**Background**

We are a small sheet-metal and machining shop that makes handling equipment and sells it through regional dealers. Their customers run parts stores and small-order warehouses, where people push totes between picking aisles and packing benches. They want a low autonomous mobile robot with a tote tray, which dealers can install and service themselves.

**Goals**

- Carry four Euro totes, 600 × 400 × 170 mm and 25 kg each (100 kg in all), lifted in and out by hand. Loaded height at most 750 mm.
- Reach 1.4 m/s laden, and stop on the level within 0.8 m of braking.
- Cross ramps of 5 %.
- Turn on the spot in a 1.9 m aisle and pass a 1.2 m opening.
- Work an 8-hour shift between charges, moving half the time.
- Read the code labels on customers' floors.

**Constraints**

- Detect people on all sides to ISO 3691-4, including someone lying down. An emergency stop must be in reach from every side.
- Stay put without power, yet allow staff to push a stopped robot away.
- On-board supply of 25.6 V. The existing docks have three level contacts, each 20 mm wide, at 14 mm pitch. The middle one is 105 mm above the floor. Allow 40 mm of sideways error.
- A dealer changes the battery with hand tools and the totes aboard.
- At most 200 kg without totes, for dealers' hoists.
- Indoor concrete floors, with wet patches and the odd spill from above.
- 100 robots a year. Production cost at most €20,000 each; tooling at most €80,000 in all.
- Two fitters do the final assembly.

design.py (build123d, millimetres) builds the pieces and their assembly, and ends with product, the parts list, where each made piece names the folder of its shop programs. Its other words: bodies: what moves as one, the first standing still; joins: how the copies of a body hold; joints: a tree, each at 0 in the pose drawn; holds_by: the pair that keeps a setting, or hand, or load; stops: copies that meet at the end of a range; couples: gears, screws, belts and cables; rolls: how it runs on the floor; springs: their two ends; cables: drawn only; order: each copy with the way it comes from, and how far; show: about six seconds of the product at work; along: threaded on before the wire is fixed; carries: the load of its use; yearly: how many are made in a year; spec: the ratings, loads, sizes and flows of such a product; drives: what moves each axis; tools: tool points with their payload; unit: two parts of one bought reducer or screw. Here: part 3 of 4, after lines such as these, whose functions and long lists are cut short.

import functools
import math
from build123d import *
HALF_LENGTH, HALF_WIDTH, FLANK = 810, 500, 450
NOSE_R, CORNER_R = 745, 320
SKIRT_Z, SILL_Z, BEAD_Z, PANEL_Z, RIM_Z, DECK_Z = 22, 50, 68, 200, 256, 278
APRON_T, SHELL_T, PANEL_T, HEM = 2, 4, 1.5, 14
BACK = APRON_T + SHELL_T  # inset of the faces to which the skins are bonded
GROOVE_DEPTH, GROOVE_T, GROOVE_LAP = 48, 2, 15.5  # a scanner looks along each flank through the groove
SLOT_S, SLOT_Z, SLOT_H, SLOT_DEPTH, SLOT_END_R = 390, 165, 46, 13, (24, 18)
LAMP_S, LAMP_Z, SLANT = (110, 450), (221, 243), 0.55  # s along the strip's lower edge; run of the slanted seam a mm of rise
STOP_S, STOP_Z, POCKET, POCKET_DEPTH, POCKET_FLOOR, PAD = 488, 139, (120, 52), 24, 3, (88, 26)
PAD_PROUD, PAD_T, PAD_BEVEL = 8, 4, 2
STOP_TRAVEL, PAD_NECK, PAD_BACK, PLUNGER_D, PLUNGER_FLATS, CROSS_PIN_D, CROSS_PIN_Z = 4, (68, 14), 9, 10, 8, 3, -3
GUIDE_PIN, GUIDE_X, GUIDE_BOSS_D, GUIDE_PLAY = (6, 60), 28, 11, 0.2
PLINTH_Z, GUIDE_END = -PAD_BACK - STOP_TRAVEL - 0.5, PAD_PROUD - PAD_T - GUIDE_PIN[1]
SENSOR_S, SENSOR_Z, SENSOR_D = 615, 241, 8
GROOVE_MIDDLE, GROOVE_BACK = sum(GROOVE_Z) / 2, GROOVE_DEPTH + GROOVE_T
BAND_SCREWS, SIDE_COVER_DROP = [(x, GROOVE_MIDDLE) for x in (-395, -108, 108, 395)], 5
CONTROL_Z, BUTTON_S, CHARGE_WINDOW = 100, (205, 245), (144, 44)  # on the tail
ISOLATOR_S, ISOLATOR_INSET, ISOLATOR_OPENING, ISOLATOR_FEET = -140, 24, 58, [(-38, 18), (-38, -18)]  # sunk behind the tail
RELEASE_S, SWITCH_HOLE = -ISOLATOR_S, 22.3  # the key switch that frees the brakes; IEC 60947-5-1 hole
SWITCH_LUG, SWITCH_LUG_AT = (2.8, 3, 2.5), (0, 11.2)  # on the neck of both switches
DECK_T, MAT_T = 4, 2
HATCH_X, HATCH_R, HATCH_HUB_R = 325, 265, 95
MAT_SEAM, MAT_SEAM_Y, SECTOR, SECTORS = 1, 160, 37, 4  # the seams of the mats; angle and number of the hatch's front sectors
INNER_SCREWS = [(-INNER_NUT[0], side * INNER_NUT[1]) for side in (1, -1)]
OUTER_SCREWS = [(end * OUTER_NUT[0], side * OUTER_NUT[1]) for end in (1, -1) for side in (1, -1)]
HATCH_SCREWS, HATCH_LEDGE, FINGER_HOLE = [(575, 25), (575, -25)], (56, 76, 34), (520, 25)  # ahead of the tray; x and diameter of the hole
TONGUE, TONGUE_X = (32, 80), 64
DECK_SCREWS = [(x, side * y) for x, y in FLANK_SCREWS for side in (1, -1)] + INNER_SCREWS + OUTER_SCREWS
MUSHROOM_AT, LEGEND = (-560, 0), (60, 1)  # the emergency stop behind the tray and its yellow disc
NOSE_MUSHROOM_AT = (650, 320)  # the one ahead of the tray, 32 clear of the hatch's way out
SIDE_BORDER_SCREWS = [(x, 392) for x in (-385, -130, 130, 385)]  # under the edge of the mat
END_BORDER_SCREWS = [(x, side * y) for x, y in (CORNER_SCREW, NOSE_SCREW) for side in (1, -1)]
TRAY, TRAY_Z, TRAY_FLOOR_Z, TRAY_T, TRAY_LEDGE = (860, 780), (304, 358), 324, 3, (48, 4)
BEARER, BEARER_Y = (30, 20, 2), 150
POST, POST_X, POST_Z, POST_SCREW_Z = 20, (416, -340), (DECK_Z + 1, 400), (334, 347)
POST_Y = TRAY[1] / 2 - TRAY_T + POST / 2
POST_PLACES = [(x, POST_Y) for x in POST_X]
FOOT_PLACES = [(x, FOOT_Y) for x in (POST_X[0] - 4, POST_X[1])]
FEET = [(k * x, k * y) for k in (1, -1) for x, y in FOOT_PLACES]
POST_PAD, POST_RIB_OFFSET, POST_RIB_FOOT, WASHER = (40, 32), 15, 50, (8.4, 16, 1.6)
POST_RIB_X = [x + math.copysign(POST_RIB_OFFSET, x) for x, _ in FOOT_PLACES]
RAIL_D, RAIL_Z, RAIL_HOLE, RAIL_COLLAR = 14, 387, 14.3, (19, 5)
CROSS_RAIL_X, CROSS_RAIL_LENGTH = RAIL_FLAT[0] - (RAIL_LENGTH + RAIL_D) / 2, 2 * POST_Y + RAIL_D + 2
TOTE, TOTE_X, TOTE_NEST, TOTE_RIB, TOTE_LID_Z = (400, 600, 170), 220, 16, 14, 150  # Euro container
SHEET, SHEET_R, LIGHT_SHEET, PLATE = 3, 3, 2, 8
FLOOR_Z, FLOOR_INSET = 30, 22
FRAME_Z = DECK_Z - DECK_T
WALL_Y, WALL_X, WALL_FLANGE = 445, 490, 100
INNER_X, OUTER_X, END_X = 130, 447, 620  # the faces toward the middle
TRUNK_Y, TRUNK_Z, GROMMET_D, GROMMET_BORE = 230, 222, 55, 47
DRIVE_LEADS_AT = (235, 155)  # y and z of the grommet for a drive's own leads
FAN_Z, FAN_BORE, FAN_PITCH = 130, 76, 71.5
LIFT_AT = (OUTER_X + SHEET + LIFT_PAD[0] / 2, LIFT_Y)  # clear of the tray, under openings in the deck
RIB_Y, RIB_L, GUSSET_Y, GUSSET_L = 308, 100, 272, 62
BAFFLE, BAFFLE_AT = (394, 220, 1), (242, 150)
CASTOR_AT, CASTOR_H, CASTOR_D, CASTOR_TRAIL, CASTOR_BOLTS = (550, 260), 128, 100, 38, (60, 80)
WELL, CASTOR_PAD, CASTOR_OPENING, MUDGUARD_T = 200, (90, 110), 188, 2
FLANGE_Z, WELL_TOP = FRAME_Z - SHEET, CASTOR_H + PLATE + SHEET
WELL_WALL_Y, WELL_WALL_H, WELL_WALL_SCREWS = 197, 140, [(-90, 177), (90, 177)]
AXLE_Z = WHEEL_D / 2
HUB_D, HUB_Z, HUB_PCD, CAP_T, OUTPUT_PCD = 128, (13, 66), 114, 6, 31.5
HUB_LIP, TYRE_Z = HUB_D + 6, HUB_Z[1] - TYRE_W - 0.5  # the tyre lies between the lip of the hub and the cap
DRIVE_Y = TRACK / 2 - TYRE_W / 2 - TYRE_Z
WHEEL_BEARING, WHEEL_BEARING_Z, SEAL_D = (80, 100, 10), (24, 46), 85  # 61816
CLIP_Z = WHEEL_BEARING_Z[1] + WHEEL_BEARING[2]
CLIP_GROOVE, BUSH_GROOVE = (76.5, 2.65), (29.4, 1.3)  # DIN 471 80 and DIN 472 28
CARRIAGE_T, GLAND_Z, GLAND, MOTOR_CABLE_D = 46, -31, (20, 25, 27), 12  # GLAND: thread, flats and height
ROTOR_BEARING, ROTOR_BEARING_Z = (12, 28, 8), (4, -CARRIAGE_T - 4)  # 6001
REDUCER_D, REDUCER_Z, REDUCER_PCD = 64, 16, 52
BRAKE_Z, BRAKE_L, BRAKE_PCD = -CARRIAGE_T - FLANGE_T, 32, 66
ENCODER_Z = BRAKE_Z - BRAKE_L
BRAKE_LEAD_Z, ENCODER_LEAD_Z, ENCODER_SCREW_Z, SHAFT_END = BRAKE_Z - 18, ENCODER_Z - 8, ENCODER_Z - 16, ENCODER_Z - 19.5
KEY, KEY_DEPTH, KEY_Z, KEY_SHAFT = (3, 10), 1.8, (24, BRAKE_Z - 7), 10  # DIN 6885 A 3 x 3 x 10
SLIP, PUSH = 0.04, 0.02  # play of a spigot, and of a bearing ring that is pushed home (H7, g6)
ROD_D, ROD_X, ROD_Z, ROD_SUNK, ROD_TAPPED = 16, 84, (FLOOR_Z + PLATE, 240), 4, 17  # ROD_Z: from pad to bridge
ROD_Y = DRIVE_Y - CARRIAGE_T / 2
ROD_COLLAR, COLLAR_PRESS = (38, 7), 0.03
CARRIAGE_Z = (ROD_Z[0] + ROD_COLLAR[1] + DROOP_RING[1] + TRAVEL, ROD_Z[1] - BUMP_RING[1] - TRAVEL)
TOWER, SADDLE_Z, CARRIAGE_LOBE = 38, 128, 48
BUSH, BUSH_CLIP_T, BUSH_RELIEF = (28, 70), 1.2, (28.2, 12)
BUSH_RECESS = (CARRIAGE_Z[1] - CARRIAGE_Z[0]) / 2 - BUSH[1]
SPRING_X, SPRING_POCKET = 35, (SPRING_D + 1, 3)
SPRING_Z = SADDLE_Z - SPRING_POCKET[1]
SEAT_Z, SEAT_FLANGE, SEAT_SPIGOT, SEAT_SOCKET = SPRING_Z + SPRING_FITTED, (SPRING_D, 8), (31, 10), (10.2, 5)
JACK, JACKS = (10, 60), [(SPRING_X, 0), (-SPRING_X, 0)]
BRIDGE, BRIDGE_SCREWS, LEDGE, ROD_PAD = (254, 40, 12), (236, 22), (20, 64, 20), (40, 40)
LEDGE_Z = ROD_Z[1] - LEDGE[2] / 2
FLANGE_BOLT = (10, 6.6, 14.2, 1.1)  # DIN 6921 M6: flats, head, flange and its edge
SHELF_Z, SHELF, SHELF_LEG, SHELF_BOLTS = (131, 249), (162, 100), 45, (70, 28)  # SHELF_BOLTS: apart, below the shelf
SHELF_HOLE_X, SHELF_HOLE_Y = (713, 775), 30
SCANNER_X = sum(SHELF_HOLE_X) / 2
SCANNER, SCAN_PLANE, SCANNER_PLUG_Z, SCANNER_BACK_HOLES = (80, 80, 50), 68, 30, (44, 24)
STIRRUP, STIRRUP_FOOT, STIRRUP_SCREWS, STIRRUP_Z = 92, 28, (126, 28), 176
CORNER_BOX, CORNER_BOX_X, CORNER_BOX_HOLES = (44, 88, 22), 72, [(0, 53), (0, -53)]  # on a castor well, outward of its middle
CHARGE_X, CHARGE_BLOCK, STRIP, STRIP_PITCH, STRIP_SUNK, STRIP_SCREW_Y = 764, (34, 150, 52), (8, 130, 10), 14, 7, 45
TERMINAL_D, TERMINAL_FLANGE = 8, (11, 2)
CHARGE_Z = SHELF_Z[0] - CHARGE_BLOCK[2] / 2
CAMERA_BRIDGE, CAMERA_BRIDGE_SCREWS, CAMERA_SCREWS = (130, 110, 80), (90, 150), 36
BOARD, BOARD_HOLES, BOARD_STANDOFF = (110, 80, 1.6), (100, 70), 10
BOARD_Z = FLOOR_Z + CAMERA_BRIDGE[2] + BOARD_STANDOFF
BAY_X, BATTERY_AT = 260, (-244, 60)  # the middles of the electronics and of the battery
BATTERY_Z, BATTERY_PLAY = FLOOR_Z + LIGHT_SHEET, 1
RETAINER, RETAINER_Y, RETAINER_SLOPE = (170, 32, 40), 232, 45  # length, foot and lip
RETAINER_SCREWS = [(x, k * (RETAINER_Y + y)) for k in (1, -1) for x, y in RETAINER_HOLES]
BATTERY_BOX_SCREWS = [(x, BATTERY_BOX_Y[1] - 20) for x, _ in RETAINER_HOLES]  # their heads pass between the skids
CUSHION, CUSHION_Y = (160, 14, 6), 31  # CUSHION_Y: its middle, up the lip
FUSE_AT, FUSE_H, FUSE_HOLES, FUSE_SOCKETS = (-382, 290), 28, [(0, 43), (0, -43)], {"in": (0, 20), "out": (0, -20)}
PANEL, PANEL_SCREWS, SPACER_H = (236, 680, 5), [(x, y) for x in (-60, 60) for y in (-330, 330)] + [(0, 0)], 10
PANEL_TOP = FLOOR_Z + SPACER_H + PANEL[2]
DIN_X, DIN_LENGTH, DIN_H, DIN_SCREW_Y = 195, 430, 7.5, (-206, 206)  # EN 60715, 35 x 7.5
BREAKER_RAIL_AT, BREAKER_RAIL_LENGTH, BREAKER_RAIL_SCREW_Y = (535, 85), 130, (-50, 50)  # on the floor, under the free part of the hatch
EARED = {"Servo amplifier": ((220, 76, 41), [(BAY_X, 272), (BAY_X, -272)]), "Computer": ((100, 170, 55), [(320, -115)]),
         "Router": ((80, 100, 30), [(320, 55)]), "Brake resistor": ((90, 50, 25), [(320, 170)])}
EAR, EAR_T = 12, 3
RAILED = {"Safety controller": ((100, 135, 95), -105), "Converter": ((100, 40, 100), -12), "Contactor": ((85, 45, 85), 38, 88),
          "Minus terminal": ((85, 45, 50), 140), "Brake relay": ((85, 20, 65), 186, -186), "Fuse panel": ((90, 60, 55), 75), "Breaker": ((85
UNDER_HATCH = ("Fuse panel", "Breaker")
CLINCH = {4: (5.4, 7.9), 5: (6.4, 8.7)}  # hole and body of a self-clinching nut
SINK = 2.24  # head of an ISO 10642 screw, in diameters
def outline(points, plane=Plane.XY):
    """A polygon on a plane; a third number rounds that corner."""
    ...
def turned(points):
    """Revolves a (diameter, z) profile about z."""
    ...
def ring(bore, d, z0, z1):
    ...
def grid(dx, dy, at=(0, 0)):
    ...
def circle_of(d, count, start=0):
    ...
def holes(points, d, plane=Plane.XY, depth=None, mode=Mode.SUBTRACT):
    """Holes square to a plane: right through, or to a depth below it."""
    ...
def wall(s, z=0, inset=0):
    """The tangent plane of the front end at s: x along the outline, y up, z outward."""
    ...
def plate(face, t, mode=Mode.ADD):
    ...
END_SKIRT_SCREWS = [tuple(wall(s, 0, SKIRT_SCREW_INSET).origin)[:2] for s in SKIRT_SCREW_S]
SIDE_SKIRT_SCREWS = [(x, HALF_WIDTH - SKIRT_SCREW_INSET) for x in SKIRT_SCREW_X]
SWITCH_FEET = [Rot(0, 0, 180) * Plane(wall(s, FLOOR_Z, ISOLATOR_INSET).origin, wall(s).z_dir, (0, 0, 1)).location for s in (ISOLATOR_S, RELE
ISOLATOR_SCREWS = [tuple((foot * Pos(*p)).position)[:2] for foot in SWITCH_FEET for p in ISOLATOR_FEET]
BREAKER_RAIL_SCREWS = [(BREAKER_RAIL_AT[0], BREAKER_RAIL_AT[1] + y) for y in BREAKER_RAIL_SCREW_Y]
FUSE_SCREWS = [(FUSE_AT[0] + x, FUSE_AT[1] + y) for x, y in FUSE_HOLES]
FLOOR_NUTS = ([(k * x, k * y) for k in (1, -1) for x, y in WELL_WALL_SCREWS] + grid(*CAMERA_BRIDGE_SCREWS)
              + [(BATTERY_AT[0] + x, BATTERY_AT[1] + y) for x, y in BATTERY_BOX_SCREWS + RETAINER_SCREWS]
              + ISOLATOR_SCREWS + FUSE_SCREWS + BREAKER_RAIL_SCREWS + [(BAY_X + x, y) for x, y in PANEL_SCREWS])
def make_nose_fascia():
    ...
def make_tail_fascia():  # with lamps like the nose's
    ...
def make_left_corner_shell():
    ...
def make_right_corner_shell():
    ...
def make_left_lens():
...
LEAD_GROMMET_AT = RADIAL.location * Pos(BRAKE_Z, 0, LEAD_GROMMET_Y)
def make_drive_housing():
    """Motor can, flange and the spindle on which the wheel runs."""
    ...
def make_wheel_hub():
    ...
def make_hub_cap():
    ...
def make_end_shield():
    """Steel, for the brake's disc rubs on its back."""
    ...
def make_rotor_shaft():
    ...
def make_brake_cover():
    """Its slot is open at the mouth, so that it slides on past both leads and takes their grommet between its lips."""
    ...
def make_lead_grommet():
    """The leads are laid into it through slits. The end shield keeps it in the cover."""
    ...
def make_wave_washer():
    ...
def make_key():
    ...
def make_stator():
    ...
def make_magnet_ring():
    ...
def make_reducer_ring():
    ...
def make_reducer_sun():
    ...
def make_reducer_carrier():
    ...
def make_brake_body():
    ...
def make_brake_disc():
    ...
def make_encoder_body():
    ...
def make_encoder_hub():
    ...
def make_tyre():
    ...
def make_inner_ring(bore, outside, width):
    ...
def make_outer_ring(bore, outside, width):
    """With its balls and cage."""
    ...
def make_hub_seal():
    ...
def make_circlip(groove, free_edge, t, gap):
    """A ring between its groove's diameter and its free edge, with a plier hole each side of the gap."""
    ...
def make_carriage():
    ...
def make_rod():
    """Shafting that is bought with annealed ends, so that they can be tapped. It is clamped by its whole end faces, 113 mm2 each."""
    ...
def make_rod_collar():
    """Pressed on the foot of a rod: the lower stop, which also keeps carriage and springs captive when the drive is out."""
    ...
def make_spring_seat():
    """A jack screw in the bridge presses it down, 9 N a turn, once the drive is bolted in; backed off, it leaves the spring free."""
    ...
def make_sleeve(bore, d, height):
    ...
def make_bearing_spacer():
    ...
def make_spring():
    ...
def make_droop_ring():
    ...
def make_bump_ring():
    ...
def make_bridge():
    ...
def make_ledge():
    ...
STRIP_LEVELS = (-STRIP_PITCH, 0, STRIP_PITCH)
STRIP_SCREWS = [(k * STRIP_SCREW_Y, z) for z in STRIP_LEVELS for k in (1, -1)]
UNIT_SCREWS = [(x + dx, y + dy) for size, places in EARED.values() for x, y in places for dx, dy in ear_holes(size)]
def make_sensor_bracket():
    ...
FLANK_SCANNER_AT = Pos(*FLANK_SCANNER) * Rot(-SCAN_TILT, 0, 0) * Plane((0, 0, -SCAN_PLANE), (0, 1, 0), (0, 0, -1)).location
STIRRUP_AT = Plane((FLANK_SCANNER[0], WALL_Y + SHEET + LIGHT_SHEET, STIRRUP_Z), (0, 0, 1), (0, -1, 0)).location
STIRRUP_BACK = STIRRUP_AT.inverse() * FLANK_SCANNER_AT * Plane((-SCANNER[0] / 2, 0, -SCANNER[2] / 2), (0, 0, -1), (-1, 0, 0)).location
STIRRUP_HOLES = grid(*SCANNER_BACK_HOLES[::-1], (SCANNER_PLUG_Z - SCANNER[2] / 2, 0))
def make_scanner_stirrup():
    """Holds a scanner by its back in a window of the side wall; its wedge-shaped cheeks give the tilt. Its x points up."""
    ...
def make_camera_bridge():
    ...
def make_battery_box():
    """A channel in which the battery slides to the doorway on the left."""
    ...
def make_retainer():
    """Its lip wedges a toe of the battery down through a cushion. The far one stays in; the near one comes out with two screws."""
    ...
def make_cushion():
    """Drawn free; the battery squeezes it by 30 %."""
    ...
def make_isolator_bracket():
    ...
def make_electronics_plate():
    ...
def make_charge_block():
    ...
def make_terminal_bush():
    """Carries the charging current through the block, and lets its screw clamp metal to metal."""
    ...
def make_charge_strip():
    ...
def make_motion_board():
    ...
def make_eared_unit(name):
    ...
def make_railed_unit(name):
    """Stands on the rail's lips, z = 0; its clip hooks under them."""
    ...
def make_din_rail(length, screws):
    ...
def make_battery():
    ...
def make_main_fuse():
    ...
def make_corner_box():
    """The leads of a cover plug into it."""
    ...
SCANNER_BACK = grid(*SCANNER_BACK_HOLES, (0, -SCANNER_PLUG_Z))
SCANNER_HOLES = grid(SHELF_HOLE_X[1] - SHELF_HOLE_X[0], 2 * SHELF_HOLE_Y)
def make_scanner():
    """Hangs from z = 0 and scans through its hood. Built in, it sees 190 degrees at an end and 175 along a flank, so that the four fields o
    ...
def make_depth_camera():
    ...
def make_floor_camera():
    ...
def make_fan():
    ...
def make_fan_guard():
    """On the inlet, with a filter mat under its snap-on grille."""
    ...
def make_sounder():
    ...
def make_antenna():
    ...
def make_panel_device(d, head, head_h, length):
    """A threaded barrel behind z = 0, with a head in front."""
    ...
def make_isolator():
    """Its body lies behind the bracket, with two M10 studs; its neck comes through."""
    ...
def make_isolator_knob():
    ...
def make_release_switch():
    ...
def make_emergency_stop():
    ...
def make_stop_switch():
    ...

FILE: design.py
def make_stop_plunger():
    with BuildPart() as plunger:
        plunger_section(0, -12, POCKET_DEPTH + PAD_PROUD - PAD_T)
        ring(0, 12.6, -14, -12)
        holes([(0, POCKET_DEPTH + CROSS_PIN_Z)], CROSS_PIN_D, Plane.XZ)
    return plunger.part


# ======== Standard parts

def hexagon(flats, z0, z1, mode=Mode.ADD):
    plate(outline(circle_of(flats / math.cos(math.pi / 6), 6), Plane.XY.offset(z0)), z1 - z0, mode)


@functools.cache
def make_screw(name):
    """A screw by its standard name; z = 0 is the face that bears, or the top of a countersunk or set screw."""
    standard, size = name.split(" M")
    d, length = map(int, size.split("x"))
    with BuildPart() as screw:
        shank = [(0, -length), (d, -length, 0.1 * d)]
        if standard == "ISO4762":
            head, top = {3: 5.5, 4: 7, 5: 8.5, 6: 10, 8: 13}[d], d
            turned(shank + [(d, 0), (head, 0), (head, top, 0.1 * d), (0, top)])
        elif standard == "ISO7380":
            head, top = {4: 7.6, 5: 9.5, 8: 14}[d], 0.55 * d
            turned(shank + [(d, 0), (head, 0), (head, 0.15 * top), (0.9 * head, 0.4 * top), (0.45 * head, top), (0, top)])
        elif standard == "ISO10642":
            top = 0
            turned(shank + [(d, (1 - SINK) * d / 2), (SINK * d, 0), (0, 0)])
        elif standard == "DIN6921":
            flats, top, flange, edge = FLANGE_BOLT
            turned(shank + [(d, 0), (flange, 0), (flange, edge), (d, top / 2), (0, top / 2)])
        else:
            top = 0
            turned(shank + [(d, 0), (0, 0)])
        if standard == "ISO4017":
            hexagon(13, 0, 5.3)
        elif standard == "DIN6921":
            hexagon(flats, 0, top)
        else:
            hexagon({"ISO4762": 0.8, "ISO4026": 0.5}.get(standard, 0.6) * d, top - 0.45 * d, top, Mode.SUBTRACT)
    return screw.part


def make_nut(d, flats, height):
    with BuildPart() as nut:
        hexagon(flats, 0, height)
        holes([(0, 0)], d)
    return nut.part


def make_clinch_nut(d):
    with BuildPart() as nut:
        ring(d, CLINCH[d][1], 0, 2)
        ring(d, CLINCH[d][0], -0.9, 0)
    return nut.part


def make_grommet(d, bore, panel, flange, t):
    with BuildPart() as grommet:
        turned([(bore, -t), (flange, -t, 1), (flange, 0), (d, 0), (d, panel), (flange, panel), (flange, panel + t, 1), (bore, panel + t)])
    return grommet.part


def make_trunk_grommet():
    return make_grommet(GROMMET_D, GROMMET_BORE, SHEET, GROMMET_D + 8, 2)


def make_gland():
    d, flats, height = GLAND
    with BuildPart() as gland:
        turned([(0, -8), (d, -8), (d, 9), (flats, 9), (flats, height - 7), (d - 2, height), (0, height)])
        hexagon(flats, 0, 6.5)
        holes([(0, 0)], MOTOR_CABLE_D + 0.5)
    return gland.part


def make_pin(d, length):
    with BuildPart() as pin:
        turned([(0, 0), (d, 0, 0.1 * d), (d, length, 0.1 * d), (0, length)])
    return pin.part


# ======== Places

HERE, HALF_TURN, FLIP = Location(), Rot(0, 0, 180), Rot(180, 0, 0)
AHEAD, ASTERN = Plane.YZ.location, HALF_TURN * Plane.YZ.location  # z of the piece along +x, along -x
OUTBOARD = Rot(-90, 0, 0)  # along +y
DRIVE = Plane((0, DRIVE_Y, AXLE_Z), (-1, 0, 0), (0, 1, 0)).location
FLANK_AT = Pos(0, HALF_WIDTH)
TOTE_Z = [TRAY_FLOOR_Z + TRAY_T + k * (TOTE[2] - TOTE_NEST) for k in (0, 1)]
BRIDGE_TOP = ROD_Z[1] + BRIDGE[2]
CAMERA_TOP = FLOOR_Z + CAMERA_BRIDGE[2]
WELL_PLACES = [Pos(x, y) * (HERE if x > 0 else HALF_TURN) for x, y in CASTORS]
CORNER_BOXES = [turn * Pos(CASTOR_AT[0] + CORNER_BOX_X, k * CASTOR_AT[1], WELL_TOP) for turn in (HERE, HALF_TURN) for k in (1, -1)]
BATTERY_PLACE = Pos(*BATTERY_AT, BATTERY_Z)
RETAINERS = [BATTERY_PLACE * turn * Pos(0, RETAINER_Y) for turn in (HERE, HALF_TURN)]
CROSS_RAIL_AT = Pos(CROSS_RAIL_X, 0, RAIL_Z) * ASTERN
FAN_X = OUTER_X + SHEET
MUSHROOM, NOSE_MUSHROOM = [Pos(*at, DECK_Z + LEGEND[1]) for at in (MUSHROOM_AT, NOSE_MUSHROOM_AT)]


def twice(*places):
    """The places, then the same turned half round."""
    return [turn * place for turn in (HERE, HALF_TURN) for place in places or [HERE]]


def level(points, z, turn=HERE):
    return [Pos(x, y, z) * turn for x, y in points]


def in_drives(*places):
    return twice(*[DRIVE * place for place in places or [HERE]])


def on_rods(*heights, turn=HERE, x=ROD_X):
    return twice(*[place for z in heights for place in level([(x, ROD_Y), (-x, ROD_Y)], z, turn)])


def on_springs(z):
    return on_rods(z, x=SPRING_X)


def at_corners(s, z, inset=0):
    return twice(wall(s, z, inset).location, wall(-s, z, inset).location)


def both_hands(z):
    """A piece of the left corner, and the same upside down at the right."""
    return [Pos(0, 0, z), Pos(0, 0, z) * FLIP]


def on_tail(s, inset):
    return HALF_TURN * wall(s, CONTROL_Z, inset).location


def in_pads(*places):
    return [corner * place for corner in at_corners(STOP_S, STOP_Z) for place in places]


def behind_shell(d, r, height):
    """The inset of the back of a ring nut of diameter d, which bears in a shell's round of radius r."""
    return BACK + d * d / (8 * (r - BACK)) + height


def copies(places, piece):
    return [place * piece for place in places]


SCANNERS = twice(Pos(SCANNER_X, 0, SHELF_Z[1])) + twice(FLANK_SCANNER_AT)
# Socket screws are class 10.9 or better; every screw in metal goes in with medium thread-locker, but for those of side covers, retainers and hatch.
SCREWS = {
    "Castor bolt": ("ISO4017 M8x12", level([p for c in CASTORS for p in grid(*CASTOR_BOLTS, c)], CASTOR_H - 3, FLIP)),
    "Reducer screw": ("ISO4762 M4x20", in_drives(*level(REDUCER_SCREWS, WEB_Z, FLIP))),
    "Drive screw": ("ISO4762 M6x65", in_drives(*level(DRIVE_SCREWS, BRAKE_Z, FLIP))),  # 9 deep in the flange, whose thread bears 26 kN; the preload is 15
    "Brake screw": ("ISO4762 M4x40", in_drives(*level(BRAKE_SCREWS, ENCODER_Z - 1, FLIP))),
    "Encoder set screw": ("ISO4026 M3x3", in_drives(RADIAL.location * Pos(ENCODER_SCREW_Z, 0, 6.99))),
    "Cover screw": ("ISO4762 M4x12", in_drives(*level(COVER_SCREWS, BRAKE_Z - 4, FLIP))),
    "Cap screw": ("ISO4762 M5x16", in_drives(*level(HUB_SCREWS + OUTPUT_SCREWS, CAP_TOP))),
    "Upper rod screw": ("ISO7380 M8x20", on_rods(BRIDGE_TOP)),
    "Lower rod screw": ("ISO7380 M8x25", on_rods(FLOOR_Z - SHEET, turn=FLIP)),
    "Bridge screw": ("DIN6921 M6x25", twice(*level(grid(*BRIDGE_SCREWS, (0, ROD_Y)), BRIDGE_TOP))),
    "Ledge bolt": ("DIN6921 M6x16", twice(*[Pos(INNER_X + SHEET, y, z) * AHEAD for y, z in LEDGE_SLOTS])),
    "Jack screw": (f"ISO4026 M{JACK[0]}x{JACK[1]}", on_springs(SEAT_Z + SEAT_FLANGE[1] - SEAT_SOCKET[1] + JACK[1])),
    "Well wall screw": ("ISO7380 M5x8", twice(*level(WELL_WALL_SCREWS, FLOOR_Z + LIGHT_SHEET))),
    "Camera bridge screw": ("ISO7380 M5x8", level(grid(*CAMERA_BRIDGE_SCREWS), FLOOR_Z + LIGHT_SHEET)),
    "Battery box screw": ("ISO7380 M5x8", [BATTERY_PLACE * place for place in level(BATTERY_BOX_SCREWS, 0)]),
    "Retainer screw": ("ISO7380 M5x12", [BATTERY_PLACE * place for place in level(RETAINER_SCREWS, SHEET)]),
    "Fuse holder screw": ("ISO4762 M5x10", level(FUSE_SCREWS, FLOOR_Z + EAR_T)),
    "Isolator bracket screw": ("ISO4762 M5x10", level(ISOLATOR_SCREWS, FLOOR_Z + SHEET)),
    "Plate screw": ("ISO4762 M5x20", level([(BAY_X + x, y) for x, y in PANEL_SCREWS], PANEL_TOP)),
    "Unit screw": ("ISO4762 M4x10", level(UNIT_SCREWS, PANEL_TOP + EAR_T)),
    "DIN rail screw": ("ISO7380 M4x8", level([(DIN_X, y) for y in DIN_SCREW_Y], PANEL_TOP + 1)),
    "Breaker rail screw": ("ISO7380 M5x8", level(BREAKER_RAIL_SCREWS, FLOOR_Z + 1)),
    "Corner box screw": ("ISO4762 M5x10", [box * Pos(x, y, EAR_T) for box in CORNER_BOXES for x, y in CORNER_BOX_HOLES]),
    "Floor camera screw": ("ISO4762 M4x12", level(circle_of(CAMERA_SCREWS, 2), CAMERA_TOP)),
    "Board screw": ("ISO4762 M3x8", level(grid(*BOARD_HOLES), BOARD_Z + BOARD[2])),
    "Bracket screw": ("ISO4762 M5x10", twice(*[Pos(END_X + 2 * SHEET, y, shelf + z) * AHEAD for shelf in SHELF_Z for y, z in SHELF_SCREWS])),
    "Scanner screw": ("ISO4762 M4x12", twice(*level([(SCANNER_X + x, y) for x, y in SCANNER_HOLES], SHELF_Z[1] + SHEET))),
    "Flank scanner screw": ("ISO4762 M4x10", twice(*[STIRRUP_AT * STIRRUP_BACK * place for place in level(STIRRUP_HOLES, LIGHT_SHEET)])),
    "Stirrup screw": ("ISO4762 M5x10", twice(*[STIRRUP_AT * place for place in level(grid(*STIRRUP_SCREWS[::-1]), 0, FLIP)])),
    "Depth camera screw": ("ISO4762 M4x12", level([(SHELF_HOLE_X[1], k * SHELF_HOLE_Y) for k in (1, -1)], SHELF_Z[0], FLIP)),
    "Charge block screw": ("ISO4762 M4x12", level([(-SHELF_HOLE_X[1], k * SHELF_HOLE_Y) for k in (1, -1)], SHELF_Z[0] + SHEET)),
    "Terminal screw": ("ISO4762 M4x35", [Pos(TERMINAL_FLANGE[1] - CHARGE_X, y, CHARGE_Z + z) * AHEAD for y, z in STRIP_SCREWS]),
    "Fan screw": ("ISO4762 M4x35", [Pos(FAN_X + 27, y, FAN_Z + z) * AHEAD for y, z in FAN_SCREWS]),
    "Sounder screw": ("ISO4762 M4x10", [Pos(-FAN_X - 3, y, FAN_Z + z) * ASTERN for y, z in FAN_SCREWS]),
    "Skirt screw": ("ISO4762 M5x8", twice(*level(END_SKIRT_SCREWS + SIDE_SKIRT_SCREWS, FLOOR_Z - SHEET, FLIP))),
    "Band screw": ("ISO7380 M5x10", twice(*[Pos(x, HALF_WIDTH - GROOVE_DEPTH, z) * OUTBOARD for x, z in BAND_SCREWS])),
    "Border screw": ("ISO10642 M5x10", twice(*level(END_BORDER_SCREWS + SIDE_BORDER_SCREWS, DECK_Z))),
    "Deck screw": ("ISO10642 M5x10", level(DECK_SCREWS + HATCH_SCREWS, DECK_Z)),

    "Post bolt": ("ISO4762 M8x70", level(FEET, TOTE_Z[0] + WASHER[2])),
    "Post screw": ("ISO7380 M5x12", twice(*[Pos(x, TRAY[1] / 2 - 2 * TRAY_T, z) * Rot(90, 0, 0) for x, z in POST_SCREWS])),
    "Rail set screw": ("ISO4026 M5x6", twice(*level(POST_PLACES, POST_Z[1]))),
    "Cross rail screw": ("ISO10642 M5x20", [CROSS_RAIL_AT * Pos(k * POST_Y, 0, RAIL_D / 2) for k in (1, -1)]),
}
CLINCH_NUTS = {
    "Floor nut": level(FLOOR_NUTS, FLOOR_Z - SHEET, FLIP),
    "Skirt nut": twice(*level(END_SKIRT_SCREWS + SIDE_SKIRT_SCREWS, FLOOR_Z)),
    "Side wall nut": twice(*level(SIDE_WALL_NUTS, FLANGE_Z, FLIP)),
    "Stirrup nut": twice(*[STIRRUP_AT * place for place in level(grid(*STIRRUP_SCREWS[::-1]), LIGHT_SHEET + SHEET)]),
    "Band nut": twice(*[Pos(x, WALL_Y, z) * OUTBOARD * FLIP for x, z in BAND_SCREWS]),
    "Inner nut": level(INNER_SCREWS, FLANGE_Z, FLIP),
    "Outer nut": level(OUTER_SCREWS, FLANGE_Z, FLIP),
    "Hatch nut": level(HATCH_SCREWS, FLANGE_Z, FLIP),
    "Well nut": [well * Pos(CORNER_BOX_X, y, WELL_TOP - SHEET) * FLIP for well in WELL_PLACES for _, y in CORNER_BOX_HOLES],
    "End wall nut": twice(*level(END_BORDER_SCREWS[2:], FLANGE_Z, FLIP)),
    "Bracket nut": twice(*[Pos(END_X, y, shelf + z) * ASTERN for shelf in SHELF_Z for y, z in SHELF_SCREWS]),
}


def screws(name):
    return copies(SCREWS[name][1], make_screw(SCREWS[name][0]))


def clinch_nuts(name):
    return copies(CLINCH_NUTS[name], make_clinch_nut(5))


def eared(name):
    return copies(level(EARED[name][1], PANEL_TOP), make_eared_unit(name))


def on_rail(name):
    x, z = (BREAKER_RAIL_AT[0], FLOOR_Z) if name in UNDER_HATCH else (DIN_X, PANEL_TOP)
    return level([(x, y) for y in RAILED[name][1:]], z + DIN_H)


def railed(name):
    return copies(on_rail(name), make_railed_unit(name))


if __name__ == "__main__":
    assembly = Compound(children=[
        Pos(0, 0, FLOOR_Z - SHEET) * make_floor_plate(),  # Floor plate-1
        *copies(twice(Pos(0, WALL_Y) * Rot(0, 0, 90)), make_side_wall()),  # Side wall
        *copies(twice(Pos(INNER_X, 0)), make_inner_cross_member()),  # Inner cross member
        *copies(twice(Pos(OUTER_X, 0)), make_outer_cross_member()),  # Outer cross member
        *copies(twice(Pos(END_X, 0)), make_end_wall()),  # End wall
        *copies(WELL_PLACES, make_castor_well()),  # Castor well
        *copies(level(CASTORS, CASTOR_H), make_castor_pad()),  # Castor pad
        *copies(twice(*[Pos(OUTER_X + SHEET, k * RIB_Y + SHEET / 2, WELL_TOP) * Rot(90, 0, 0) for k in (1, -1)]), make_well_rib()),  # Well rib
        *copies(twice(*[Pos(LIFT_AT[0], k * LIFT_AT[1], FLANGE_Z - PLATE) for k in (1, -1)]), make_lifting_pad()),  # Lifting pad
        *copies(twice(*[Pos(OUTER_X + SHEET, k * GUSSET_Y - SHEET / 2, FLANGE_Z - PLATE) * Rot(-90, 0, 0) for k in (1, -1)]), make_gusset()),  # Gusset
        *copies(twice(*level(FOOT_PLACES, FLANGE_Z - PLATE)), make_post_pad()),  # Post pad
        *copies(twice(*[Plane((x - SHEET / 2, WALL_Y, FLANGE_Z - PLATE), (0, -1, 0), (1, 0, 0)).location for x in POST_RIB_X]), make_post_rib()),  # Post rib
        *copies(on_rods(FLOOR_Z), make_rod_pad()),  # Rod pad
        Pos(END_X, 0, FRAME_Z) * make_hatch_ledge(),  # Hatch ledge-1
        *clinch_nuts("Floor nut"),  # Floor nut
        *clinch_nuts("Skirt nut"),  # Skirt nut
        *clinch_nuts("Side wall nut"),  # Side wall nut
        *clinch_nuts("Stirrup nut"),  # Stirrup nut
        *clinch_nuts("Band nut"),  # Band nut
        *clinch_nuts("Inner nut"),  # Inner nut
        *clinch_nuts("Outer nut"),  # Outer nut
        *clinch_nuts("Hatch nut"),  # Hatch nut
        *clinch_nuts("Well nut"),  # Well nut
        *clinch_nuts("End wall nut"),  # End wall nut
        *clinch_nuts("Bracket nut"),  # Bracket nut
        *copies(twice(*[Pos(OUTER_X, y, FAN_Z + z) * ASTERN for y, z in FAN_SCREWS]), make_clinch_nut(4)),  # Fan nut
        *copies(twice(*[Pos(x, k * TRUNK_Y, TRUNK_Z) * AHEAD for x in (INNER_X, OUTER_X) for k in (1, -1)]), make_trunk_grommet()),  # Grommet
        *copies([Pos(INNER_X, k * DRIVE_LEADS_AT[0], DRIVE_LEADS_AT[1]) * AHEAD for k in (1, -1)], make_trunk_grommet()),  # Drive grommet
        *copies([Pos(OUTER_X - BAFFLE[2], *BAFFLE_AT) * AHEAD, Pos(OUTER_X, -BAFFLE_AT[0], BAFFLE_AT[1]) * ASTERN], make_baffle()),  # Baffle
        *copies([well * Pos(WELL / 2, 0, FLOOR_Z) * AHEAD for well in WELL_PLACES], make_mudguard()),  # Mudguard
        *copies(twice(Pos(0, WELL_WALL_Y, FLOOR_Z)), make_well_wall()),  # Well wall
        *screws("Well wall screw"),  # Well wall screw

        *copies(level(CASTORS, CASTOR_H), make_castor_plate()),  # Castor plate
        *copies(level(CASTORS, CASTOR_H), make_castor_fork()),  # Castor fork
        *copies(level(CASTORS, CASTOR_H, CASTOR_AXLE), make_castor_wheel()),  # Castor wheel
        *screws("Castor bolt"),  # Castor bolt

        *copies(in_drives(), make_drive_housing()),  # Drive housing
        *copies(in_drives(), make_stator()),  # Motor stator
        *copies(in_drives(), make_magnet_ring()),  # Motor rotor
        *copies(in_drives(), make_rotor_shaft()),  # Rotor shaft
        *copies(in_drives(*[RADIAL.location * Pos(z, 0, KEY_SHAFT / 2 - KEY_DEPTH) for z in KEY_Z]), make_key()),  # Key
        *copies(in_drives(*[Pos(0, 0, z) for z in ROTOR_BEARING_Z]), make_inner_ring(*ROTOR_BEARING)),  # Rotor bearing inner ring
        *copies(in_drives(*[Pos(0, 0, z) for z in ROTOR_BEARING_Z]), make_outer_ring(*ROTOR_BEARING)),  # Rotor bearing outer ring
        *copies(in_drives(), make_reducer_ring()),  # Reducer ring
        *copies(in_drives(), make_reducer_sun()),  # Reducer sun
        *copies(in_drives(), make_reducer_carrier()),  # Reducer carrier
        *copies(in_drives(), make_end_shield()),  # End shield
        *copies(in_drives(), make_brake_body()),  # Brake body
        *copies(in_drives(), make_brake_disc()),  # Brake disc
        *copies(in_drives(), make_encoder_body()),  # Encoder body
        *copies(in_drives(), make_encoder_hub()),  # Encoder hub
        *copies(in_drives(), make_brake_cover()),  # Brake cover
        *copies(in_drives(LEAD_GROMMET_AT), make_lead_grommet()),  # Lead grommet
        *copies(in_drives(Pos(0, 0, WASHER_Z)), make_wave_washer()),  # Wave washer
        *copies(in_drives(*[Pos(0, 0, z) for z in WHEEL_BEARING_Z]), make_inner_ring(*WHEEL_BEARING)),  # Wheel bearing inner ring
        *copies(in_drives(*[Pos(0, 0, z) for z in WHEEL_BEARING_Z]), make_outer_ring(*WHEEL_BEARING)),  # Wheel bearing outer ring
        *copies(in_drives(Pos(0, 0, BETWEEN_Z[0])), make_bearing_spacer()),  # Bearing spacer
        *copies(in_drives(Pos(0, 0, HUB_Z[0] + 1)), make_hub_seal()),  # Hub seal
        *copies(in_drives(Pos(0, 0, CLIP_Z) * HALF_TURN), make_circlip(CLIP_GROOVE[0], 89, 2.5, 9)),  # Hub circlip
        *copies(in_drives(), make_wheel_hub()),  # Wheel hub
        *copies(in_drives(Pos(0, 0, TYRE_Z)), make_tyre()),  # Tyre
        *copies(in_drives(), make_hub_cap()),  # Hub cap
        *screws("Reducer screw"),  # Reducer screw
        *screws("Drive screw"),  # Drive screw
        *screws("Brake screw"),  # Brake screw
        *screws("Encoder set screw"),  # Encoder set screw
        *screws("Cover screw"),  # Cover screw
        *screws("Cap screw"),  # Cap screw

        *copies(in_drives(), make_carriage()),  # Carriage
        *copies(twice(Pos(0, DRIVE_Y + GLAND_Z, SADDLE_Z)), make_gland()),  # Gland
        *copies(on_rods(*[CARRIAGE_Z[0] + BUSH_RECESS + k * BUSH[1] for k in (0, 1)]), make_sleeve(ROD_D + SLIP, *BUSH)),  # Ball bush
        *copies(on_rods(CARRIAGE_Z[0] + BUSH_RECESS - BUSH_CLIP_T, CARRIAGE_Z[1] - BUSH_RECESS), make_circlip(BUSH_GROOVE[0], 23, BUSH_CLIP_T, 5)),  # Bush circlip
        *copies(on_rods(ROD_Z[0]), make_rod()),  # Rod
        *copies(on_rods(ROD_Z[0]), make_rod_collar()),  # Rod collar
        *copies(on_rods(ROD_Z[0] + ROD_COLLAR[1]), make_droop_ring()),  # Droop ring
        *copies(on_rods(CARRIAGE_Z[1]), make_bump_ring()),  # Bump ring
        *copies(on_springs(SPRING_Z), make_spring()),  # Spring
        *copies(on_springs(SEAT_Z), make_spring_seat()),  # Spring seat
        *screws("Jack screw"),  # Jack screw
        *copies(on_springs(BRIDGE_TOP), make_nut(JACK[0], 16, 5)),  # Lock nut
        *copies(twice(Pos(0, ROD_Y, ROD_Z[1])), make_bridge()),  # Bridge
        *screws("Upper rod screw"),  # Upper rod screw
        *screws("Lower rod screw"),  # Lower rod screw
        *copies(twice(*[Pos(0, ROD_Y, LEDGE_Z) * place for place in twice(Pos(LEDGE_X, 0))]), make_ledge()),  # Ledge
        *screws("Bridge screw"),  # Bridge screw
        *screws("Ledge bolt"),  # Ledge bolt

        Pos(*BATTERY_AT, FLOOR_Z) * make_battery_box(),  # Battery box-1
        BATTERY_PLACE * make_battery(),  # Battery-1
        *copies(RETAINERS, make_retainer()),  # Retainer
        *copies([place * Rot(-RETAINER_SLOPE, 0, 0) * Pos(0, -CUSHION_Y, -CUSHION[2]) for place in RETAINERS], make_cushion()),  # Cushion
        Pos(*FUSE_AT, FLOOR_Z) * make_main_fuse(),  # Main fuse-1
        *copies(SWITCH_FEET, make_isolator_bracket()),  # Isolator bracket
        on_tail(ISOLATOR_S, ISOLATOR_INSET) * make_isolator(),  # Isolator-1
        on_tail(RELEASE_S, ISOLATOR_INSET) * make_release_switch(),  # Brake release-1
        *copies([on_tail(ISOLATOR_S, ISOLATOR_INSET), on_tail(RELEASE_S, ISOLATOR_INSET + SHEET + 5)], make_sleeve(22, 30, 5)),  # Isolator nut
        on_tail(ISOLATOR_S, ISOLATOR_INSET) * make_isolator_knob(),  # Isolator knob-1
        *screws("Fuse holder screw"),  # Fuse holder screw
        *screws("Isolator bracket screw"),  # Isolator bracket screw
        *screws("Battery box screw"),  # Battery box screw
        *screws("Retainer screw"),  # Retainer screw
        *copies(level([(BAY_X + x, y) for x, y in PANEL_SCREWS], FLOOR_Z), make_sleeve(5.3, 10, SPACER_H)),  # Spacer
        Pos(BAY_X, 0, FLOOR_Z + SPACER_H) * make_electronics_plate(),  # Electronics plate-1
        Pos(DIN_X, 0, PANEL_TOP) * make_din_rail(DIN_LENGTH, DIN_SCREW_Y),  # DIN rail-1
        Pos(*BREAKER_RAIL_AT, FLOOR_Z) * make_din_rail(BREAKER_RAIL_LENGTH, BREAKER_RAIL_SCREW_Y),  # Breaker rail-1
        *eared("Servo amplifier"),  # Servo amplifier
        *eared("Computer"),  # Computer
        *eared("Router"),  # Router
        *eared("Brake resistor"),  # Brake resistor
        *railed("Safety controller"),  # Safety controller
        *railed("Converter"),  # Converter
        *railed("Contactor"),  # Contactor
        *railed("Fuse panel"),  # Fuse panel
        *railed("Breaker"),  # Breaker
        *railed("Minus terminal"),  # Minus terminal
        *railed("Brake relay"),  # Brake relay
        *copies(CORNER_BOXES, make_corner_box()),  # Corner box
        *screws("Corner box screw"),  # Corner box screw
        *screws("Breaker rail screw"),  # Breaker rail screw
        *screws("Plate screw"),  # Plate screw
        *screws("Unit screw"),  # Unit screw
        *screws("DIN rail screw"),  # DIN rail screw
        Pos(0, 0, FLOOR_Z) * make_camera_bridge(),  # Camera bridge-1
        Pos(0, 0, CAMERA_TOP - LIGHT_SHEET) * make_floor_camera(),  # Floor camera-1
        *copies(level(grid(*BOARD_HOLES), CAMERA_TOP - LIGHT_SHEET), make_sleeve(3, 4.2, BOARD_STANDOFF + LIGHT_SHEET)),  # Standoff
        Pos(0, 0, BOARD_Z) * make_motion_board(),  # Motion board-1
        *screws("Camera bridge screw"),  # Camera bridge screw
        *screws("Floor camera screw"),  # Floor camera screw
        *screws("Board screw"),  # Board screw
        *copies(twice(*[Pos(END_X + SHEET, 0, z) for z in SHELF_Z]), make_sensor_bracket()),  # Sensor bracket
        *copies(SCANNERS, make_scanner()),  # Scanner
        *copies(twice(STIRRUP_AT), make_scanner_stirrup()),  # Scanner stirrup
        *screws("Flank scanner screw"),  # Flank scanner screw
        *screws("Stirrup screw"),  # Stirrup screw
        Pos(SHELF_HOLE_X[1], 0, SHELF_Z[0] + SHEET) * make_depth_camera(),  # Depth camera-1
        HALF_TURN * Pos(CHARGE_X, 0, CHARGE_Z) * make_charge_block(),  # Charge block-1
        *copies([HALF_TURN * Pos(CHARGE_X + CHARGE_BLOCK[0] - STRIP_SUNK, 0, CHARGE_Z + z) for z in STRIP_LEVELS], make_charge_strip()),  # Charge strip
        *copies([Pos(-CHARGE_X, y, CHARGE_Z + z) * ASTERN for y, z in STRIP_SCREWS], make_terminal_bush()),  # Terminal bush
        *screws("Bracket screw"),  # Bracket screw
        *screws("Scanner screw"),  # Scanner screw
        *screws("Depth camera screw"),  # Depth camera screw
        *screws("Charge block screw"),  # Charge block screw
        *screws("Terminal screw"),  # Terminal screw
        Pos(FAN_X, 0, FAN_Z) * AHEAD * make_fan(),  # Fan-1
        Pos(FAN_X + 25, 0, FAN_Z) * AHEAD * make_fan_guard(),  # Fan guard-1
        Pos(-FAN_X, 0, FAN_Z) * ASTERN * make_sounder(),  # Sounder-1
        *copies(twice(Pos(*CASTOR_AT, WELL_TOP)), make_antenna()),  # Antenna
        *screws("Fan screw"),  # Fan screw
        *screws("Sounder screw"),  # Sounder screw

        HERE * make_nose_fascia(),  # Nose fascia-1
        HALF_TURN * make_tail_fascia(),  # Tail fascia-1
        *copies(twice(), make_left_corner_shell()),  # Left corner shell
        *copies(twice(), make_right_corner_shell()),  # Right corner shell
        *copies(twice(), make_apron()),  # Apron
        *copies(twice(), make_end_rim()),  # End rim
        *copies(twice(), make_end_skirt()),  # End skirt
        *copies(twice(), make_bumper_carrier()),  # Bumper carrier
        *copies(twice(), make_bumper()),  # Bumper
        Pos(0, 0, FRAME_Z) * make_nose_border(),  # Nose border-1
        HALF_TURN * Pos(0, 0, FRAME_Z) * make_tail_border(),  # Tail border-1
        *copies(twice(Pos(0, 0, SLOT_Z)), make_slot_liner()),  # Slot liner
        *copies(twice(*both_hands(GROOVE_MIDDLE)), make_groove_back()),  # Groove back
        *copies(twice(), make_left_lens()),  # Left lens
        *copies(twice(), make_right_lens()),  # Right lens
        *copies(twice(*both_hands(sum(LAMP_Z) / 2)), make_lamp_channel()),  # Lamp channel
        *copies(twice(*both_hands(sum(LAMP_Z) / 2)), make_led_strip()),  # LED strip
        *copies(at_corners(STOP_S, STOP_Z), make_bezel()),  # Bezel
        *copies(at_corners(STOP_S, STOP_Z), make_stop_pad()),  # Stop pad
        *copies(in_pads(*level(GUIDES, GUIDE_END)), make_pin(*GUIDE_PIN)),  # Guide pin
        *copies(in_pads(Pos(0, 6, CROSS_PIN_Z) * Rot(90, 0, 0)), make_sleeve(1.8, CROSS_PIN_D, 12)),  # Cross pin
        *copies(at_corners(STOP_S, STOP_Z, POCKET_DEPTH), make_stop_switch()),  # Stop switch
        *copies(at_corners(STOP_S, STOP_Z, POCKET_DEPTH), make_stop_plunger()),  # Stop plunger
        *copies(at_corners(STOP_S, STOP_Z, POCKET_DEPTH + POCKET_FLOOR + 4), make_nut(16, 19, 4)),  # Stop nut
        *copies(at_corners(SENSOR_S, SENSOR_Z, APRON_T), make_panel_device(SENSOR_D, 13, 3, 28)),  # Corner sensor
        *copies(at_corners(SENSOR_S, SENSOR_Z, behind_shell(12, CORNER_R, 4)), make_sleeve(SENSOR_D, 12, 4)),  # Sensor nut
        *copies([on_tail(s, APRON_T) for s in BUTTON_S], make_panel_device(19, 22, 2, 34)),  # Push button
        *copies([on_tail(s, behind_shell(25, NOSE_R, 4)) for s in BUTTON_S], make_sleeve(19, 25, 4)),  # Button nut

        *copies(twice(FLANK_AT), make_side_rim()),  # Side rim
        *copies(twice(FLANK_AT), make_side_band()),  # Side band
        *copies(twice(FLANK_AT), make_side_panel()),  # Side panel
        *copies(twice(FLANK_AT), make_side_skirt()),  # Side skirt
        *copies(twice(FLANK_AT * Pos(0, 0, FRAME_Z)), make_side_border()),  # Side border
        *screws("Skirt screw"),  # Skirt screw
        *screws("Band screw"),  # Band screw
        *screws("Border screw"),  # Border screw
        Pos(0, 0, FRAME_Z) * make_deck(),  # Deck-1
        Pos(0, 0, DECK_Z) * make_deck_mat(),  # Deck mat-1
        *copies([Pos(0, 0, DECK_Z), Pos(0, 0, DECK_Z + MAT_T) * FLIP], make_nose_mat()),  # Nose mat
        *copies([Pos(0, 0, DECK_Z), Pos(0, 0, DECK_Z + MAT_T) * FLIP], make_corner_mat()),  # Corner mat
        *copies([MUSHROOM, NOSE_MUSHROOM], make_emergency_stop()),  # Emergency stop
        *copies(level([MUSHROOM_AT, NOSE_MUSHROOM_AT], DECK_Z), make_sleeve(SWITCH_HOLE, *LEGEND)),  # Stop disc
        *copies(level([MUSHROOM_AT, NOSE_MUSHROOM_AT], FRAME_Z - 5), make_sleeve(22, 30, 5)),  # Emergency stop nut
        Pos(HATCH_X, 0, FRAME_Z) * make_hatch(),  # Hatch-1
        Pos(HATCH_X, 0, FRAME_Z) * make_hatch_seal(),  # Hatch seal-1
        Pos(FINGER_HOLE[0], 0, FRAME_Z) * make_finger_cup(),  # Finger cup-1
        Pos(HATCH_X, 0, DECK_Z) * make_hatch_mat(),  # Hatch mat-1
        *copies([Pos(HATCH_X, 0, DECK_Z) * Rot(0, 0, SECTOR * (k - (SECTORS - 1) / 2)) for k in range(SECTORS)], make_hatch_sector()),  # Hatch sector
        Pos(TONGUE_X, 0, FLANGE_Z) * make_hatch_tongue(),  # Hatch tongue-1
        Pos(HATCH_X, 0, DECK_Z) * make_hatch_hub(),  # Hatch hub-1
        *screws("Deck screw"),  # Deck screw

        *copies(twice(Pos(0, TRAY[1] / 2)), make_tray_side()),  # Tray side
        *copies(twice(Pos(TRAY[0] / 2, 0) * Rot(0, 0, -90)), make_tray_end()),  # Tray end
        *copies(twice(Pos(0, BEARER_Y, TRAY_FLOOR_Z - BEARER[1] / 2)), make_tray_bearer()),  # Tray bearer
        Pos(0, 0, TRAY_FLOOR_Z) * make_tray_floor(),  # Tray floor-1
        *copies(twice(*level(POST_PLACES, POST_Z[0])), make_post()),  # Post
        *copies(level(FEET, FRAME_Z), make_post_foot()),  # Post foot
        *copies(level([(0, POST_Y), (0, -POST_Y)], RAIL_Z), make_rail()),  # Rail
        *copies(twice(*[Pos(x - POST / 2, y, RAIL_Z) * ASTERN for x, y in POST_PLACES]), make_rail_collar()),  # Rail collar
        CROSS_RAIL_AT * make_cross_rail(),  # Cross rail-1
        *screws("Cross rail screw"),  # Cross rail screw
        *copies(level(FEET, TOTE_Z[0]), make_sleeve(*WASHER)),  # Post washer
        *screws("Post bolt"),  # Post bolt
        *screws("Post screw"),  # Post screw
        *screws("Rail set screw"),  # Rail set screw
        *copies(twice(*[Pos(TOTE_X, 0, z) for z in TOTE_Z]), make_tote()),  # Tote
        *copies(twice(Pos(TOTE_X, 0, TOTE_Z[1] + TOTE_LID_Z)), make_tote_lid()),  # Tote lid
    ])


# ======== Product

X, Y, Z, MINUS_X, MINUS_Y, MINUS_Z = [1, 0, 0], [0, 1, 0], [0, 0, 1], [-1, 0, 0], [0, -1, 0], [0, 0, -1]
HALVES = ((1, 1, "left"), (2, -1, "right"))  # number of the copy, sign of x and y, side of its drive
STEEL, SHEET_ALLOY, BAR_ALLOY, PROFILE_ALLOY = "mild steel S235", "aluminium 5052-H32", "aluminium 6061-T6", "aluminium 6063-T6"
FRAME_BLACK, SATIN_BLACK, SHELL_BLACK, SILVER, GREY, BRIGHT = "#1c1c1e paint", "#202022 paint", "#1d1d1f plastic", "#9a9b9d paint", "#58595b paint", "aluminium"


def each(name, count):
    return [f"{name}-{k + 1}" for k in range(count)]


def share(name, count, n):
    """The copies that belong to the n-th of several like groups."""
    return each(name, count * n)[-count:]


def made(material, finish, *names, **more):
    return {name: {"folder": name.lower().replace(" ", "_"), "material": material, "finish": finish, **more} for name in names}


def bought(title, material, finish, grams, **more):
    return {"bought": title, "material": material, "finish": finish, "grams": grams, **more}


def threads(d, pitch, z0, z1, points=((0, 0),), male=False):
    return [{"male": male, "d": d, "pitch": pitch, "from": [x, y, z0], "to": [x, y, z1]} for x, y in points]


CASTOR = "AGV swivel castor, wheel 100 x 32 polyurethane on sealed bearings, plate 85 x 100, 150 kg"
MOTOR = "frameless brushless motor 70 x 18, bore 40, 24 V, 22 A, 0.95 N m, 3920 rpm, Hall sensors"
REDUCER = "planetary reducer, two stages, 20:1, 64 mm, flange output, 51 N m peak"
BRAKE = "power-off holding brake 76 mm, 2 N m, 24 V 15 W, keyed bore 10"
ENCODER = "hollow-shaft safety encoder 44 mm, bore 8, two channels of 1024 lines, 5 V"
HUB_BEARING = "thin section bearing 80 x 100 x 10, radial, 15 kN"
STOP = "emergency stop switch 16 mm, latching push-pull, 2 NC, without head, plunger with cross hole"

PIECES = {
    **made(STEEL, FRAME_BLACK, "Floor plate", "Side wall", "Inner cross member", "Outer cross member", "End wall", "Castor well", "Castor pad",
           "Well rib", "Lifting pad", "Gusset", "Post pad", "Post rib", "Rod pad", "Hatch ledge", "Sensor bracket", "Scanner stirrup", "Retainer"),
    **made(SHEET_ALLOY, FRAME_BLACK, "Well wall", "Camera bridge", "Battery box", "Isolator bracket"),
    **made(BAR_ALLOY, BRIGHT, "Drive housing", "Wheel hub", "Hub cap", "Bearing spacer", "Carriage", "Spring seat", "Ledge"),
    **made(BAR_ALLOY, BRIGHT, "Bridge", threads=threads(JACK[0], 1.5, 0, BRIDGE[2], JACKS)),
    **made("steel C45", "blackened steel", "Rotor shaft", "End shield"),
    **made("hardened shaft steel", "ground steel", "Rod"),
    **made("free-cutting steel 11SMnPb30", "blackened steel", "Rod collar"),
    **made("spring steel", "blackened steel", "Spring"),
    **made("rubber NR", "black rubber", "Droop ring", "Bump ring"),
    **made("PA12", SHELL_BLACK, "Brake cover", "Finger cup"),
    **made("ABS", "#151517 plastic", "Slot liner"),
    **made("ABS", "yellow plastic", "Bezel"),
    **made("PC", "red plastic", "Stop pad"),
    **made("PC-ABS", SHELL_BLACK, "Nose fascia", "Tail fascia", "Left corner shell", "Right corner shell"),
    **made("ABS", "#050506 plastic", "Groove back", "Hatch hub", "Baffle", "Mudguard", "Rail collar"),
    **made("acrylic", "#ffb45a plastic", "Left lens", "Right lens"),
    **made(SHEET_ALLOY, SILVER, "Apron", "Side panel"),
    **made(SHEET_ALLOY, GREY, "Nose border", "Tail border", "Side border"),
    **made(SHEET_ALLOY, SATIN_BLACK, "Deck", "Hatch", "Hatch tongue", "Tray floor"),
    **made(SHEET_ALLOY, BRIGHT, "Electronics plate"),
    **made(PROFILE_ALLOY, BRIGHT, "End rim", "Side rim", "Bumper carrier", "Lamp channel"),
    **made(PROFILE_ALLOY, "#333436 paint", "End skirt", "Side skirt"),
    **made(PROFILE_ALLOY, SATIN_BLACK, "Side band", "Tray side", "Tray end", "Tray bearer"),
    **made(BAR_ALLOY, SATIN_BLACK, "Post", "Post foot", "Cross rail"),
    **made("steel C45", SATIN_BLACK, "Rail"),
    **made("foam", "black rubber", "Cushion"),
    **made("brass C360", "brass", "Terminal bush"),
    **made("rubber EPDM", "#222223 rubber", "Deck mat", "Nose mat", "Corner mat", "Lead grommet"),
    **made("rubber EPDM", "#333335 rubber", "Hatch mat", "Hatch sector"),

    **made("acetal (POM)", "black plastic", "Charge block"),
    **made("copper", "nickel", "Charge strip"),
    **made("FR4", "green", "Motion board"),
    **{name: {"bought": title} for name, (title, _) in SCREWS.items()},
    **{name: {"bought": SCREWS[name][0], "finish": "blackened steel"} for name in ("Post screw", "Post bolt", "Rail set screw", "Cross rail screw", "Band screw")},
    **{name: bought(f"hex flange bolt M6 x {length}, class 8.8, zinc plated, DIN 6921", "steel, class 8.8", "zinc steel", grams, threads=threads(6, 1, -2, -length, male=True))
       for name, length, grams in (("Bridge screw", 25, 9.8), ("Ledge bolt", 16, 8.2))},
    **{name: {"bought": "CLINCH M5"} for name in CLINCH_NUTS},
    "Fan nut": {"bought": "CLINCH M4"},
    "Standoff": {"bought": "STANDOFF M3x12"},
    "Lock nut": {"bought": "ISO4035 M10"},
    "Post washer": {"bought": "ISO7089 M8", "finish": "blackened steel"},
    "Guide pin": {"bought": "ISO2338 6x60"},
    "Cross pin": bought("spring pin ISO 8752, 3 x 12", "spring steel", "oiled spring steel", 0.4, flexible=True),
    "Gland": bought("nylon cable gland M20 x 1.5, for 7 to 13 mm", "PA6", "light grey plastic", 12, threads=threads(GLAND[0], 1.5, 0, -8, male=True)),
    "Rotor bearing inner ring": {"bought": "BEARING 6001"},
    "Rotor bearing outer ring": {"bought": "BEARING 6001"},
    **{name: bought("rubber grommet for a 55 mm hole, 55 x 47, 3 mm panel", "rubber", "black rubber", 9, flexible=True) for name in ("Grommet", "Drive grommet")},
    "Hatch seal": bought("self-adhesive sealing strip, soft closed-cell EPDM sponge, D section 4 x 4, 1660 long", "foam", "black rubber", 8),
    "Wave washer": bought("wave spring washer for bearing 6001, 27.6 x 23 x 0.3, 40 N", "spring steel", "bright steel", 0.4, flexible=True),
    "Spacer": bought("aluminium round spacer M5 x 10, plain, outside 10", "aluminium", BRIGHT, 1.5),
    "Castor plate": bought(CASTOR, "zinc steel", "zinc steel", 295),
    "Castor fork": bought(CASTOR, "zinc steel", "zinc steel", 304),
    "Castor wheel": bought(CASTOR, "rubber", "grey", 198),
    "Motor stator": bought(MOTOR, "laminated silicon steel", "copper", 274),
    "Motor rotor": bought(MOTOR, "steel ring with neodymium magnets", "nickel", 100),
    "Reducer ring": bought(REDUCER, "steel", "blackened steel", 640, threads=threads(4, 0.7, REDUCER_Z, REDUCER_Z + 10, REDUCER_SCREWS)),
    "Reducer sun": bought(REDUCER, "steel", "steel", 60),
    "Reducer carrier": bought(REDUCER, "steel", "steel", 140, threads=threads(5, 0.8, OUTPUT_Z, OUTPUT_Z - 10.5, OUTPUT_SCREWS)),
    "Brake body": bought(BRAKE, STEEL, "zinc steel", 597),
    "Brake disc": bought(BRAKE, "steel hub, aluminium disc with linings", "black linings", 53),
    "Encoder body": bought(ENCODER, "aluminium", "blue paint", 70),
    "Encoder hub": bought(ENCODER, "steel", "steel", 11,
                          threads=[{"male": False, "d": 3, "pitch": 0.5, "from": [0, 7, ENCODER_SCREW_Z], "to": [0, 4, ENCODER_SCREW_Z]}]),
    "Wheel bearing inner ring": bought(HUB_BEARING, "bearing steel", "ground steel", 62),
    "Wheel bearing outer ring": bought(HUB_BEARING, "bearing steel", "ground steel", 89),
    "Key": bought("parallel key DIN6885 A 3 x 3 x 10, steel C45", "steel C45", "bright steel", 0.7),
    "Hub seal": bought("rotary shaft seal 85 x 100 x 9, type A, nbr", "rubber", "black rubber", 40),
    "Hub circlip": bought("shaft circlip DIN 471 80 x 2.5, groove 76.5 x 2.65", "spring steel", "blackened spring steel", 28, flexible=True),
    "Bush circlip": bought("bore circlip DIN 472 28 x 1.2, groove 29.4 x 1.3", "spring steel", "blackened spring steel", 1.8, flexible=True),
    "Tyre": bought("press-on tyre 152.4 x 50, antistatic polyurethane on a steel band, bore 128", "polyurethane", "#b5532a plastic", 560),
    "Ball bush": bought("linear ball bush 16 x 28 x 70, long, 1230 N", "bearing steel", "ground steel", 145),
    "Battery": bought("LiFePO4 battery pack 25.6 V 60 Ah, 3C, with protection board (BMS), CAN port, reserve, thermistor, shunt and charge contactor", "steel", "#27476e paint", 13500),
    "Main fuse": bought("bolt-down fuse 175 A, 32 V, in a covered holder", "PA6", "black plastic", 90),
    "DIN rail": bought("DIN rail 35 x 7.5, EN 60715, 430 long", "steel", "zinc steel", 150),
    "Breaker rail": bought("DIN rail 35 x 7.5, EN 60715, 130 long", "steel", "zinc steel", 45),
    "Servo amplifier": bought("servo amplifier 24 V, 30 A, 75 A peak, CAN, separate logic input, safe torque off and chopper", "aluminium", "#3d4f63 paint", 750),
    "Computer": bought("fanless computer 24 V 35 W, two isolated CAN ports", "aluminium", "dark grey paint", 1100),
    "Router": bought("dual-band wireless router 24 V 6 W", "aluminium", "grey paint", 260),
    "Brake resistor": bought("twin braking resistor 2 x 2.2 ohm, aluminium-clad", "aluminium", "#b9963f paint", 240),
    "Safety controller": bought("two-channel safety controller with speed monitor, two-pole safe outputs of 2 A and Ethernet switch, 24 V 6 W, DIN rail clip", "PC", "yellow plastic", 620),
    "Converter": bought("DC-DC converter 18-36 V to 24 V 8 A, DIN rail clip", "aluminium", BRIGHT, 480),
    "Contactor": bought("DC contactor 2-pole 80 A a pole, coil 24 V 3 W, mirror contact, DIN rail clip", "PA6", "light grey plastic", 420),
    "Fuse panel": bought("covered fuse panel, 2 x 80 A and 10 A, DIN rail clip", "PA6", "grey plastic", 220),
    "Minus terminal": bought("covered terminal block 175 A, DIN rail clip", "PA6", "blue plastic", 150),
    "Brake relay": bought("two-pole changeover relay module 24 V 6 A, guided contacts, DIN rail clip", "PA6", "light grey plastic", 90),
    "Corner box": bought("passive junction box with eight keyed sockets", "PA6", "black plastic", 110),
    "Breaker": bought("DC circuit breaker 150 A, DIN rail clip", "PA6", "white plastic", 230),
    "Scanner": bought("safety laser scanner 24 V 4 W", "aluminium", "#101012 plastic", 670, threads=threads(4, 0.7, 0, -11, SCANNER_HOLES) + [
        {"male": False, "d": 4, "pitch": 0.7, "from": [-SCANNER[0] / 2, y, z], "to": [10 - SCANNER[0] / 2, y, z]} for y, z in SCANNER_BACK]),
    "Depth camera": bought("stereo depth camera, USB, 5 V 2 W", "aluminium", "#101012 plastic", 90, threads=threads(4, 0.7, 0, 11, [(0, SHELF_HOLE_Y), (0, -SHELF_HOLE_Y)])),
    "Floor camera": bought("code camera with ring light, USB, 5 V 3 W", "aluminium", "black plastic", 180, threads=threads(4, 0.7, 0, -12, circle_of(CAMERA_SCREWS, 2))),
    "Fan": bought("cooling fan 80 mm, 24 V 2.4 W", "PBT-GF30", "black plastic", 74),
    "Fan guard": bought("fan filter unit 80 mm, with guard and washable mat", "PA6", "black plastic", 22),
    "Sounder": bought("warning sounder 24 V 3 W, 82 x 82", "steel", "black plastic", 170),
    "Antenna": bought("dual-band stub antenna, M8 stud", "ABS", "black plastic", 25, threads=threads(8, 1.25, 0, -10, male=True)),
    "LED strip": bought("amber LED strip in silicone, 24 V 4 W, with plug", "silicone", "#ffb45a plastic", 25),
    "Bumper": bought("pressure-sensitive safety edge 17.5 x 16, EPDM, 8k2", "rubber EPDM", "black rubber", 260),
    "Stop switch": bought(STOP, "PA6", "black plastic", 10, threads=threads(16, 1, 0, -34, male=True)),
    "Stop plunger": bought(STOP, "PA6", "black plastic", 3),
    "Stop nut": bought("panel nut M16 x 1", "brass", "nickel", 4, threads=threads(16, 1, 0, 4)),
    "Corner sensor": bought("optical distance sensor M8, 3.3 V 0.1 W", "stainless steel 304", "dark grey plastic", 8, threads=threads(SENSOR_D, 1, 0, -28, male=True)),
    "Sensor nut": bought("ring nut M8 x 1", "brass", "nickel", 2, threads=threads(SENSOR_D, 1, 0, 4)),
    "Isolator": bought("DC isolator switch 200 A, 22 mm", "PA6", "black plastic", 160, threads=threads(22, 1.5, 6, SWITCH_LUG[2] - SHEET, male=True)),
    "Isolator knob": bought("snap-on knob for an 8 mm square spindle", "PA6", "red plastic", 9),
    "Brake release": bought("one-piece key switch 22 mm, 2 NO + 1 NC", "PA6", "black plastic", 67, threads=threads(22, 1.5, -SWITCH_LUG[2], -45, male=True)),
    "Emergency stop": bought("one-piece emergency stop mushroom 22 mm, head 40, twist release, 2 NC", "PA6", "red plastic", 56, threads=threads(22, 1.5, 0, -47, male=True)),
    "Stop disc": bought("yellow disc 60 mm for an emergency stop", "PC", "yellow plastic", 3),
    **{name: bought("ring nut M22 x 1.5", "brass", "nickel", 13, threads=threads(22, 1.5, 0, 5)) for name in ("Isolator nut", "Emergency stop nut")},
    "Push button": bought("piezo push button 19 mm, 24 V", "stainless steel 304", "stainless steel", 25, threads=threads(19, 1, 0, -34, male=True)),
    "Button nut": bought("ring nut M19 x 1", "brass", "nickel", 7, threads=threads(19, 1, 0, 4)),
    "Tote": bought("Euro stacking container 600 x 400 x 170", "PP", "#232325 plastic", 1450, prop=True),
